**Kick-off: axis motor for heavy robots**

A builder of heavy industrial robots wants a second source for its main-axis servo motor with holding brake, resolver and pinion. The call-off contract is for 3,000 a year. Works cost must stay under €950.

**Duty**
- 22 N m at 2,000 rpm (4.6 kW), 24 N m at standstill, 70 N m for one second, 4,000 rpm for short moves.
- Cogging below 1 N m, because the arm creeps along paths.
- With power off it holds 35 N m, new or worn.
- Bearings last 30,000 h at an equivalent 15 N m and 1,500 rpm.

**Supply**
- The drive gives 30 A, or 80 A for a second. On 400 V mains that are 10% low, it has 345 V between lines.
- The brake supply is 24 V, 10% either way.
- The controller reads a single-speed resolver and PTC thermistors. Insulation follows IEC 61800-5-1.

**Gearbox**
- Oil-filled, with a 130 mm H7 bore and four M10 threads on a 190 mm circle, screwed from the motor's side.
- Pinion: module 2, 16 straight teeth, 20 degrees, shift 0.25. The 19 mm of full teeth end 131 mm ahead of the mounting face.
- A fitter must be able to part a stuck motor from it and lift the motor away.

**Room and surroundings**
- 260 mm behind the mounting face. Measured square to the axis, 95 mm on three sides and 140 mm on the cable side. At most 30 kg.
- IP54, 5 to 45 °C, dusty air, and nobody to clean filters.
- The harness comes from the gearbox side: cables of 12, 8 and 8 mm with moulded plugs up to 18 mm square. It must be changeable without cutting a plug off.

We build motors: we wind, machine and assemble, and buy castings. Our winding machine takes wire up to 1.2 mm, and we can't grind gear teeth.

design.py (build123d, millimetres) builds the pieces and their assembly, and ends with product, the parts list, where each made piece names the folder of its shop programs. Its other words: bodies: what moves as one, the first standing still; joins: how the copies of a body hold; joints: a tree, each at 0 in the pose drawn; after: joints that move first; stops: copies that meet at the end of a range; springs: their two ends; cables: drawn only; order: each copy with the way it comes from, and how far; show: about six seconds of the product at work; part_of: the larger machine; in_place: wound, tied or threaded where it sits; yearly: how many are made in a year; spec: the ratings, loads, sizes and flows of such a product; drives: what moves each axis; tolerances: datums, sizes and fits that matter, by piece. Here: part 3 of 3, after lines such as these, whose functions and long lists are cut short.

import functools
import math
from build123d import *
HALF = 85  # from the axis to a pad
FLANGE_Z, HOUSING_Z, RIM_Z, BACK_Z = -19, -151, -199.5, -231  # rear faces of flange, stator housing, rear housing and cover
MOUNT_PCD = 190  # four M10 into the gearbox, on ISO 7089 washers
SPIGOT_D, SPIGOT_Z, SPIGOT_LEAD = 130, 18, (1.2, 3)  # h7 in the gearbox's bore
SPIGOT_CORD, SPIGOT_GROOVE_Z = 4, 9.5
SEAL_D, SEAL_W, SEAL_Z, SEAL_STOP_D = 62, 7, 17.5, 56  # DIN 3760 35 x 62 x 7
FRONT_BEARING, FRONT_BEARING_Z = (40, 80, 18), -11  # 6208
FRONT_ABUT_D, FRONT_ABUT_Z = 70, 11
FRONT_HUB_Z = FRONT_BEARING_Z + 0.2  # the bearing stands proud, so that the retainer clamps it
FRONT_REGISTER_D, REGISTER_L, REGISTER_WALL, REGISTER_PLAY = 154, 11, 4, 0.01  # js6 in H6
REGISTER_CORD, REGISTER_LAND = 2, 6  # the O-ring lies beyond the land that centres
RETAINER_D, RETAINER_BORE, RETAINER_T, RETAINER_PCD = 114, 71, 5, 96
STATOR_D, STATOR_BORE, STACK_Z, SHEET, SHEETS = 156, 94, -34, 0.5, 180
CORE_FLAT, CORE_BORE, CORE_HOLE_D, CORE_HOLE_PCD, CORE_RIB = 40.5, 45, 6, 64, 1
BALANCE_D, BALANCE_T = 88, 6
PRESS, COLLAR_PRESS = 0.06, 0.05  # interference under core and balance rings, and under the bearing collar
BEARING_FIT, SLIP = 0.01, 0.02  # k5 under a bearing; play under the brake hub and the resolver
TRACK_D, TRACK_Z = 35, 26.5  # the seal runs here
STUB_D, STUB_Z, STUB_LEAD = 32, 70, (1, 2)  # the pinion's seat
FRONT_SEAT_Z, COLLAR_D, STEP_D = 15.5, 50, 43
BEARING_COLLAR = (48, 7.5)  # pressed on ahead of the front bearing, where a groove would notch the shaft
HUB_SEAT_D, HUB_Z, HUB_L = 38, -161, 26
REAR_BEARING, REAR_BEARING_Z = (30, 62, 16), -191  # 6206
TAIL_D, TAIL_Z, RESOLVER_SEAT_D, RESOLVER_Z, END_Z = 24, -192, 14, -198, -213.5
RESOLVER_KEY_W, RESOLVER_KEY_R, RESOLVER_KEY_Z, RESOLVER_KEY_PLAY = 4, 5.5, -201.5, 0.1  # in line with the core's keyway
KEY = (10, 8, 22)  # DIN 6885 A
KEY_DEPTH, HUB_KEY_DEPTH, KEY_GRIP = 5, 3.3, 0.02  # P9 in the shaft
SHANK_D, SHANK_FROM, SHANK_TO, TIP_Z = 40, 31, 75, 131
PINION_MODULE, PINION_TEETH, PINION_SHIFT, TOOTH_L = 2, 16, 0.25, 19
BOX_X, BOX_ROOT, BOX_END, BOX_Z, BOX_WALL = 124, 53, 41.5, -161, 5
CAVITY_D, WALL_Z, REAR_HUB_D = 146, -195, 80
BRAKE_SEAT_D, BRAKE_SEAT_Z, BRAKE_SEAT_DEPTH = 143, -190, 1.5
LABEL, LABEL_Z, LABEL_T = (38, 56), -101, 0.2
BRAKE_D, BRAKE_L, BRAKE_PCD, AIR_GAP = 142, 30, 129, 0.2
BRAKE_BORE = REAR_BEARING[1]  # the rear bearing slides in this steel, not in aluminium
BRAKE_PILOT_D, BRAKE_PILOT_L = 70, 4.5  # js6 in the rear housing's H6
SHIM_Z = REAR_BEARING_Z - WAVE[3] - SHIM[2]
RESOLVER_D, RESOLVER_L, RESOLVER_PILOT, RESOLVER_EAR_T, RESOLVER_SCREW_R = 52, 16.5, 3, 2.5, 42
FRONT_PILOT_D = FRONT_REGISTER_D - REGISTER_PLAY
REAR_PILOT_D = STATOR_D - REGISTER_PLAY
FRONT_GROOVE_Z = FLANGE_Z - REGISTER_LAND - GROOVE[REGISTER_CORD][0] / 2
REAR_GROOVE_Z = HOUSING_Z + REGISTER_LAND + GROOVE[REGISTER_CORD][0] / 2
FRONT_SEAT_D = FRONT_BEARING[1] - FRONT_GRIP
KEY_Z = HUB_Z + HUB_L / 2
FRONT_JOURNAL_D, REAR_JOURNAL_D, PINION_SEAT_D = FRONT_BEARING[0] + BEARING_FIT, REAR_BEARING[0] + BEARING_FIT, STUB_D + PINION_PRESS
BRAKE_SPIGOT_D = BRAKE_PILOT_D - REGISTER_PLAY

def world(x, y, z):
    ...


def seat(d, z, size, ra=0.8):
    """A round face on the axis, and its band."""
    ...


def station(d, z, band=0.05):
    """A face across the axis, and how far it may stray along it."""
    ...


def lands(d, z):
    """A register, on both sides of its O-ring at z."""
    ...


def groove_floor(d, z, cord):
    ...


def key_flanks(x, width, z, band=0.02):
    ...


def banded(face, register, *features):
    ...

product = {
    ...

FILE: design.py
    # The lengths from the front bearing to the resolver add up to 0.31 at the worst; the resolver allows 0.5, and the wave washer then presses with 100 to 140 N.
    "tolerances": {
        "Front flange": banded([0, HALF - 5, 0], [0, SPIGOT_D / 2, 3],
                               seat(SPIGOT_D, 3, "h7", 1.6), seat(FRONT_SEAT_D, -2, "JS6"), *lands(FRONT_PILOT_D, FRONT_GROOVE_Z), seat(SEAL_D, SEAL_Z + 3, "H8", 1.6),
                               groove_floor(FRONT_PILOT_D, FRONT_GROOVE_Z, REGISTER_CORD), groove_floor(SPIGOT_D, SPIGOT_GROOVE_Z, SPIGOT_CORD),
                               station(FRONT_ABUT_D + 4, FRONT_BEARING_Z + FRONT_BEARING[2], 0.03), station(2 * HALF - 8, FLANGE_Z, 0.03), station(RETAINER_PCD, FRONT_HUB_Z)),
        "Stator housing": banded([0, HALF - 3, HOUSING_Z], [0, -STATOR_D / 2, LABEL_Z],
                                 seat(STATOR_D, HOUSING_Z + 5, "H6", 1.6), seat(FRONT_REGISTER_D, STACK_Z + 5, "H6"), station(2 * HALF - 6, FLANGE_Z)),
        "Rear housing": banded([0, HALF - 3, HOUSING_Z], [0, REAR_PILOT_D / 2, HOUSING_Z + 3],
                               *lands(REAR_PILOT_D, REAR_GROOVE_Z), seat(BRAKE_PILOT_D, BRAKE_SEAT_Z - 2, "H6"), seat(RESOLVER_D, WALL_Z - 2, "H7", 1.6),
                               groove_floor(REAR_PILOT_D, REAR_GROOVE_Z, REGISTER_CORD), station(BRAKE_PCD, BRAKE_SEAT_Z), station(RESOLVER_D + 6, SHIM_Z), station(RESOLVER_D + 6, RIM_Z)),
        "Shaft": banded([0, COLLAR_D / 2 - 2, FRONT_BEARING_Z], [0, FRONT_JOURNAL_D / 2, -2],
                        seat(FRONT_JOURNAL_D, -2, "js5", 0.4), seat(REAR_JOURNAL_D, REAR_BEARING_Z + 8, "js5", 0.4), seat(TRACK_D, SEAL_Z + 3, "h8", 0.4),
                        seat(PINION_SEAT_D, STUB_Z - 20, "js5"), seat(CORE_BORE + PRESS, LABEL_Z, "js5"), seat(HUB_SEAT_D - SLIP, KEY_Z, "js6"), seat(RESOLVER_SEAT_D - SLIP, END_Z + 8, "js6"),
                        station(REAR_BEARING[0] + 4, REAR_BEARING_Z + REAR_BEARING[2]), station(RESOLVER_SEAT_D + 4, RESOLVER_Z), station(HUB_SEAT_D + 2, HUB_Z + HUB_L),
                        *key_flanks(HUB_SEAT_D / 2 - 2, KEY[0] - KEY_GRIP, KEY_Z), *key_flanks(RESOLVER_KEY_R + 0.5, RESOLVER_KEY_W, END_Z + 5, 0.025)),
        "Pinion": banded([0, SHANK_D / 2 - 2, SHANK_FROM], [0, STUB_D / 2, STUB_Z - 20], seat(STUB_D, STUB_Z - 20, "JS6")),
        "Balance ring": banded([0, BALANCE_D / 2 - 5, 0], [0, CORE_BORE / 2, BALANCE_T / 2], seat(CORE_BORE, BALANCE_T / 2, "JS6")),
        "Bearing collar": banded([0, BEARING_COLLAR[0] / 2 - 2, 0], [0, (FRONT_JOURNAL_D - COLLAR_PRESS) / 2, 3], seat(FRONT_JOURNAL_D - COLLAR_PRESS, 3, "JS6")),
        "Brake hub": banded([0, HUB_SEAT_D / 2 + 1.5, HUB_L], [0, HUB_SEAT_D / 2, HUB_L / 2], seat(HUB_SEAT_D, HUB_L / 2, "H7", 1.6), *key_flanks(HUB_SEAT_D / 2 + 1.5, KEY[0], HUB_L / 2, 0.01)),
        "Brake body": banded([0, BRAKE_PCD / 2, 0], [0, BRAKE_SPIGOT_D / 2, -2], seat(BRAKE_SPIGOT_D, -2, "js6"), seat(BRAKE_BORE, 8, "H6"), station(BRAKE_BORE + 10, BRAKE_L)),
    },
    "show": [{"move": {"brake": AIR_GAP}, "seconds": 0.4}, {"move": {"shaft": 720}, "seconds": 2.2}, {"move": {"shaft": -360}, "seconds": 2.2},
             {"move": {"shaft": 0}, "seconds": 0.9}, {"move": {"brake": 0}, "seconds": 0.4}],
    "spec": {"grams": 26000, "size": [TIP_Z - BACK_Z, BOX_X + HALF, 2 * HALF], "volts": 400, "watts": 4600, "ip": 54, "rpm": 4000,
             "mates": [["Front flange-1", f"PCD {MOUNT_PCD}"]],
             "loads": [{"joint": "shaft", "newton_metres": 70}, {"on": "Pinion-1", "newtons": 4660, "way": [0, 0, -1], "at": world(0, 0, TIP_Z - TOOTH_L / 2)}]},
}
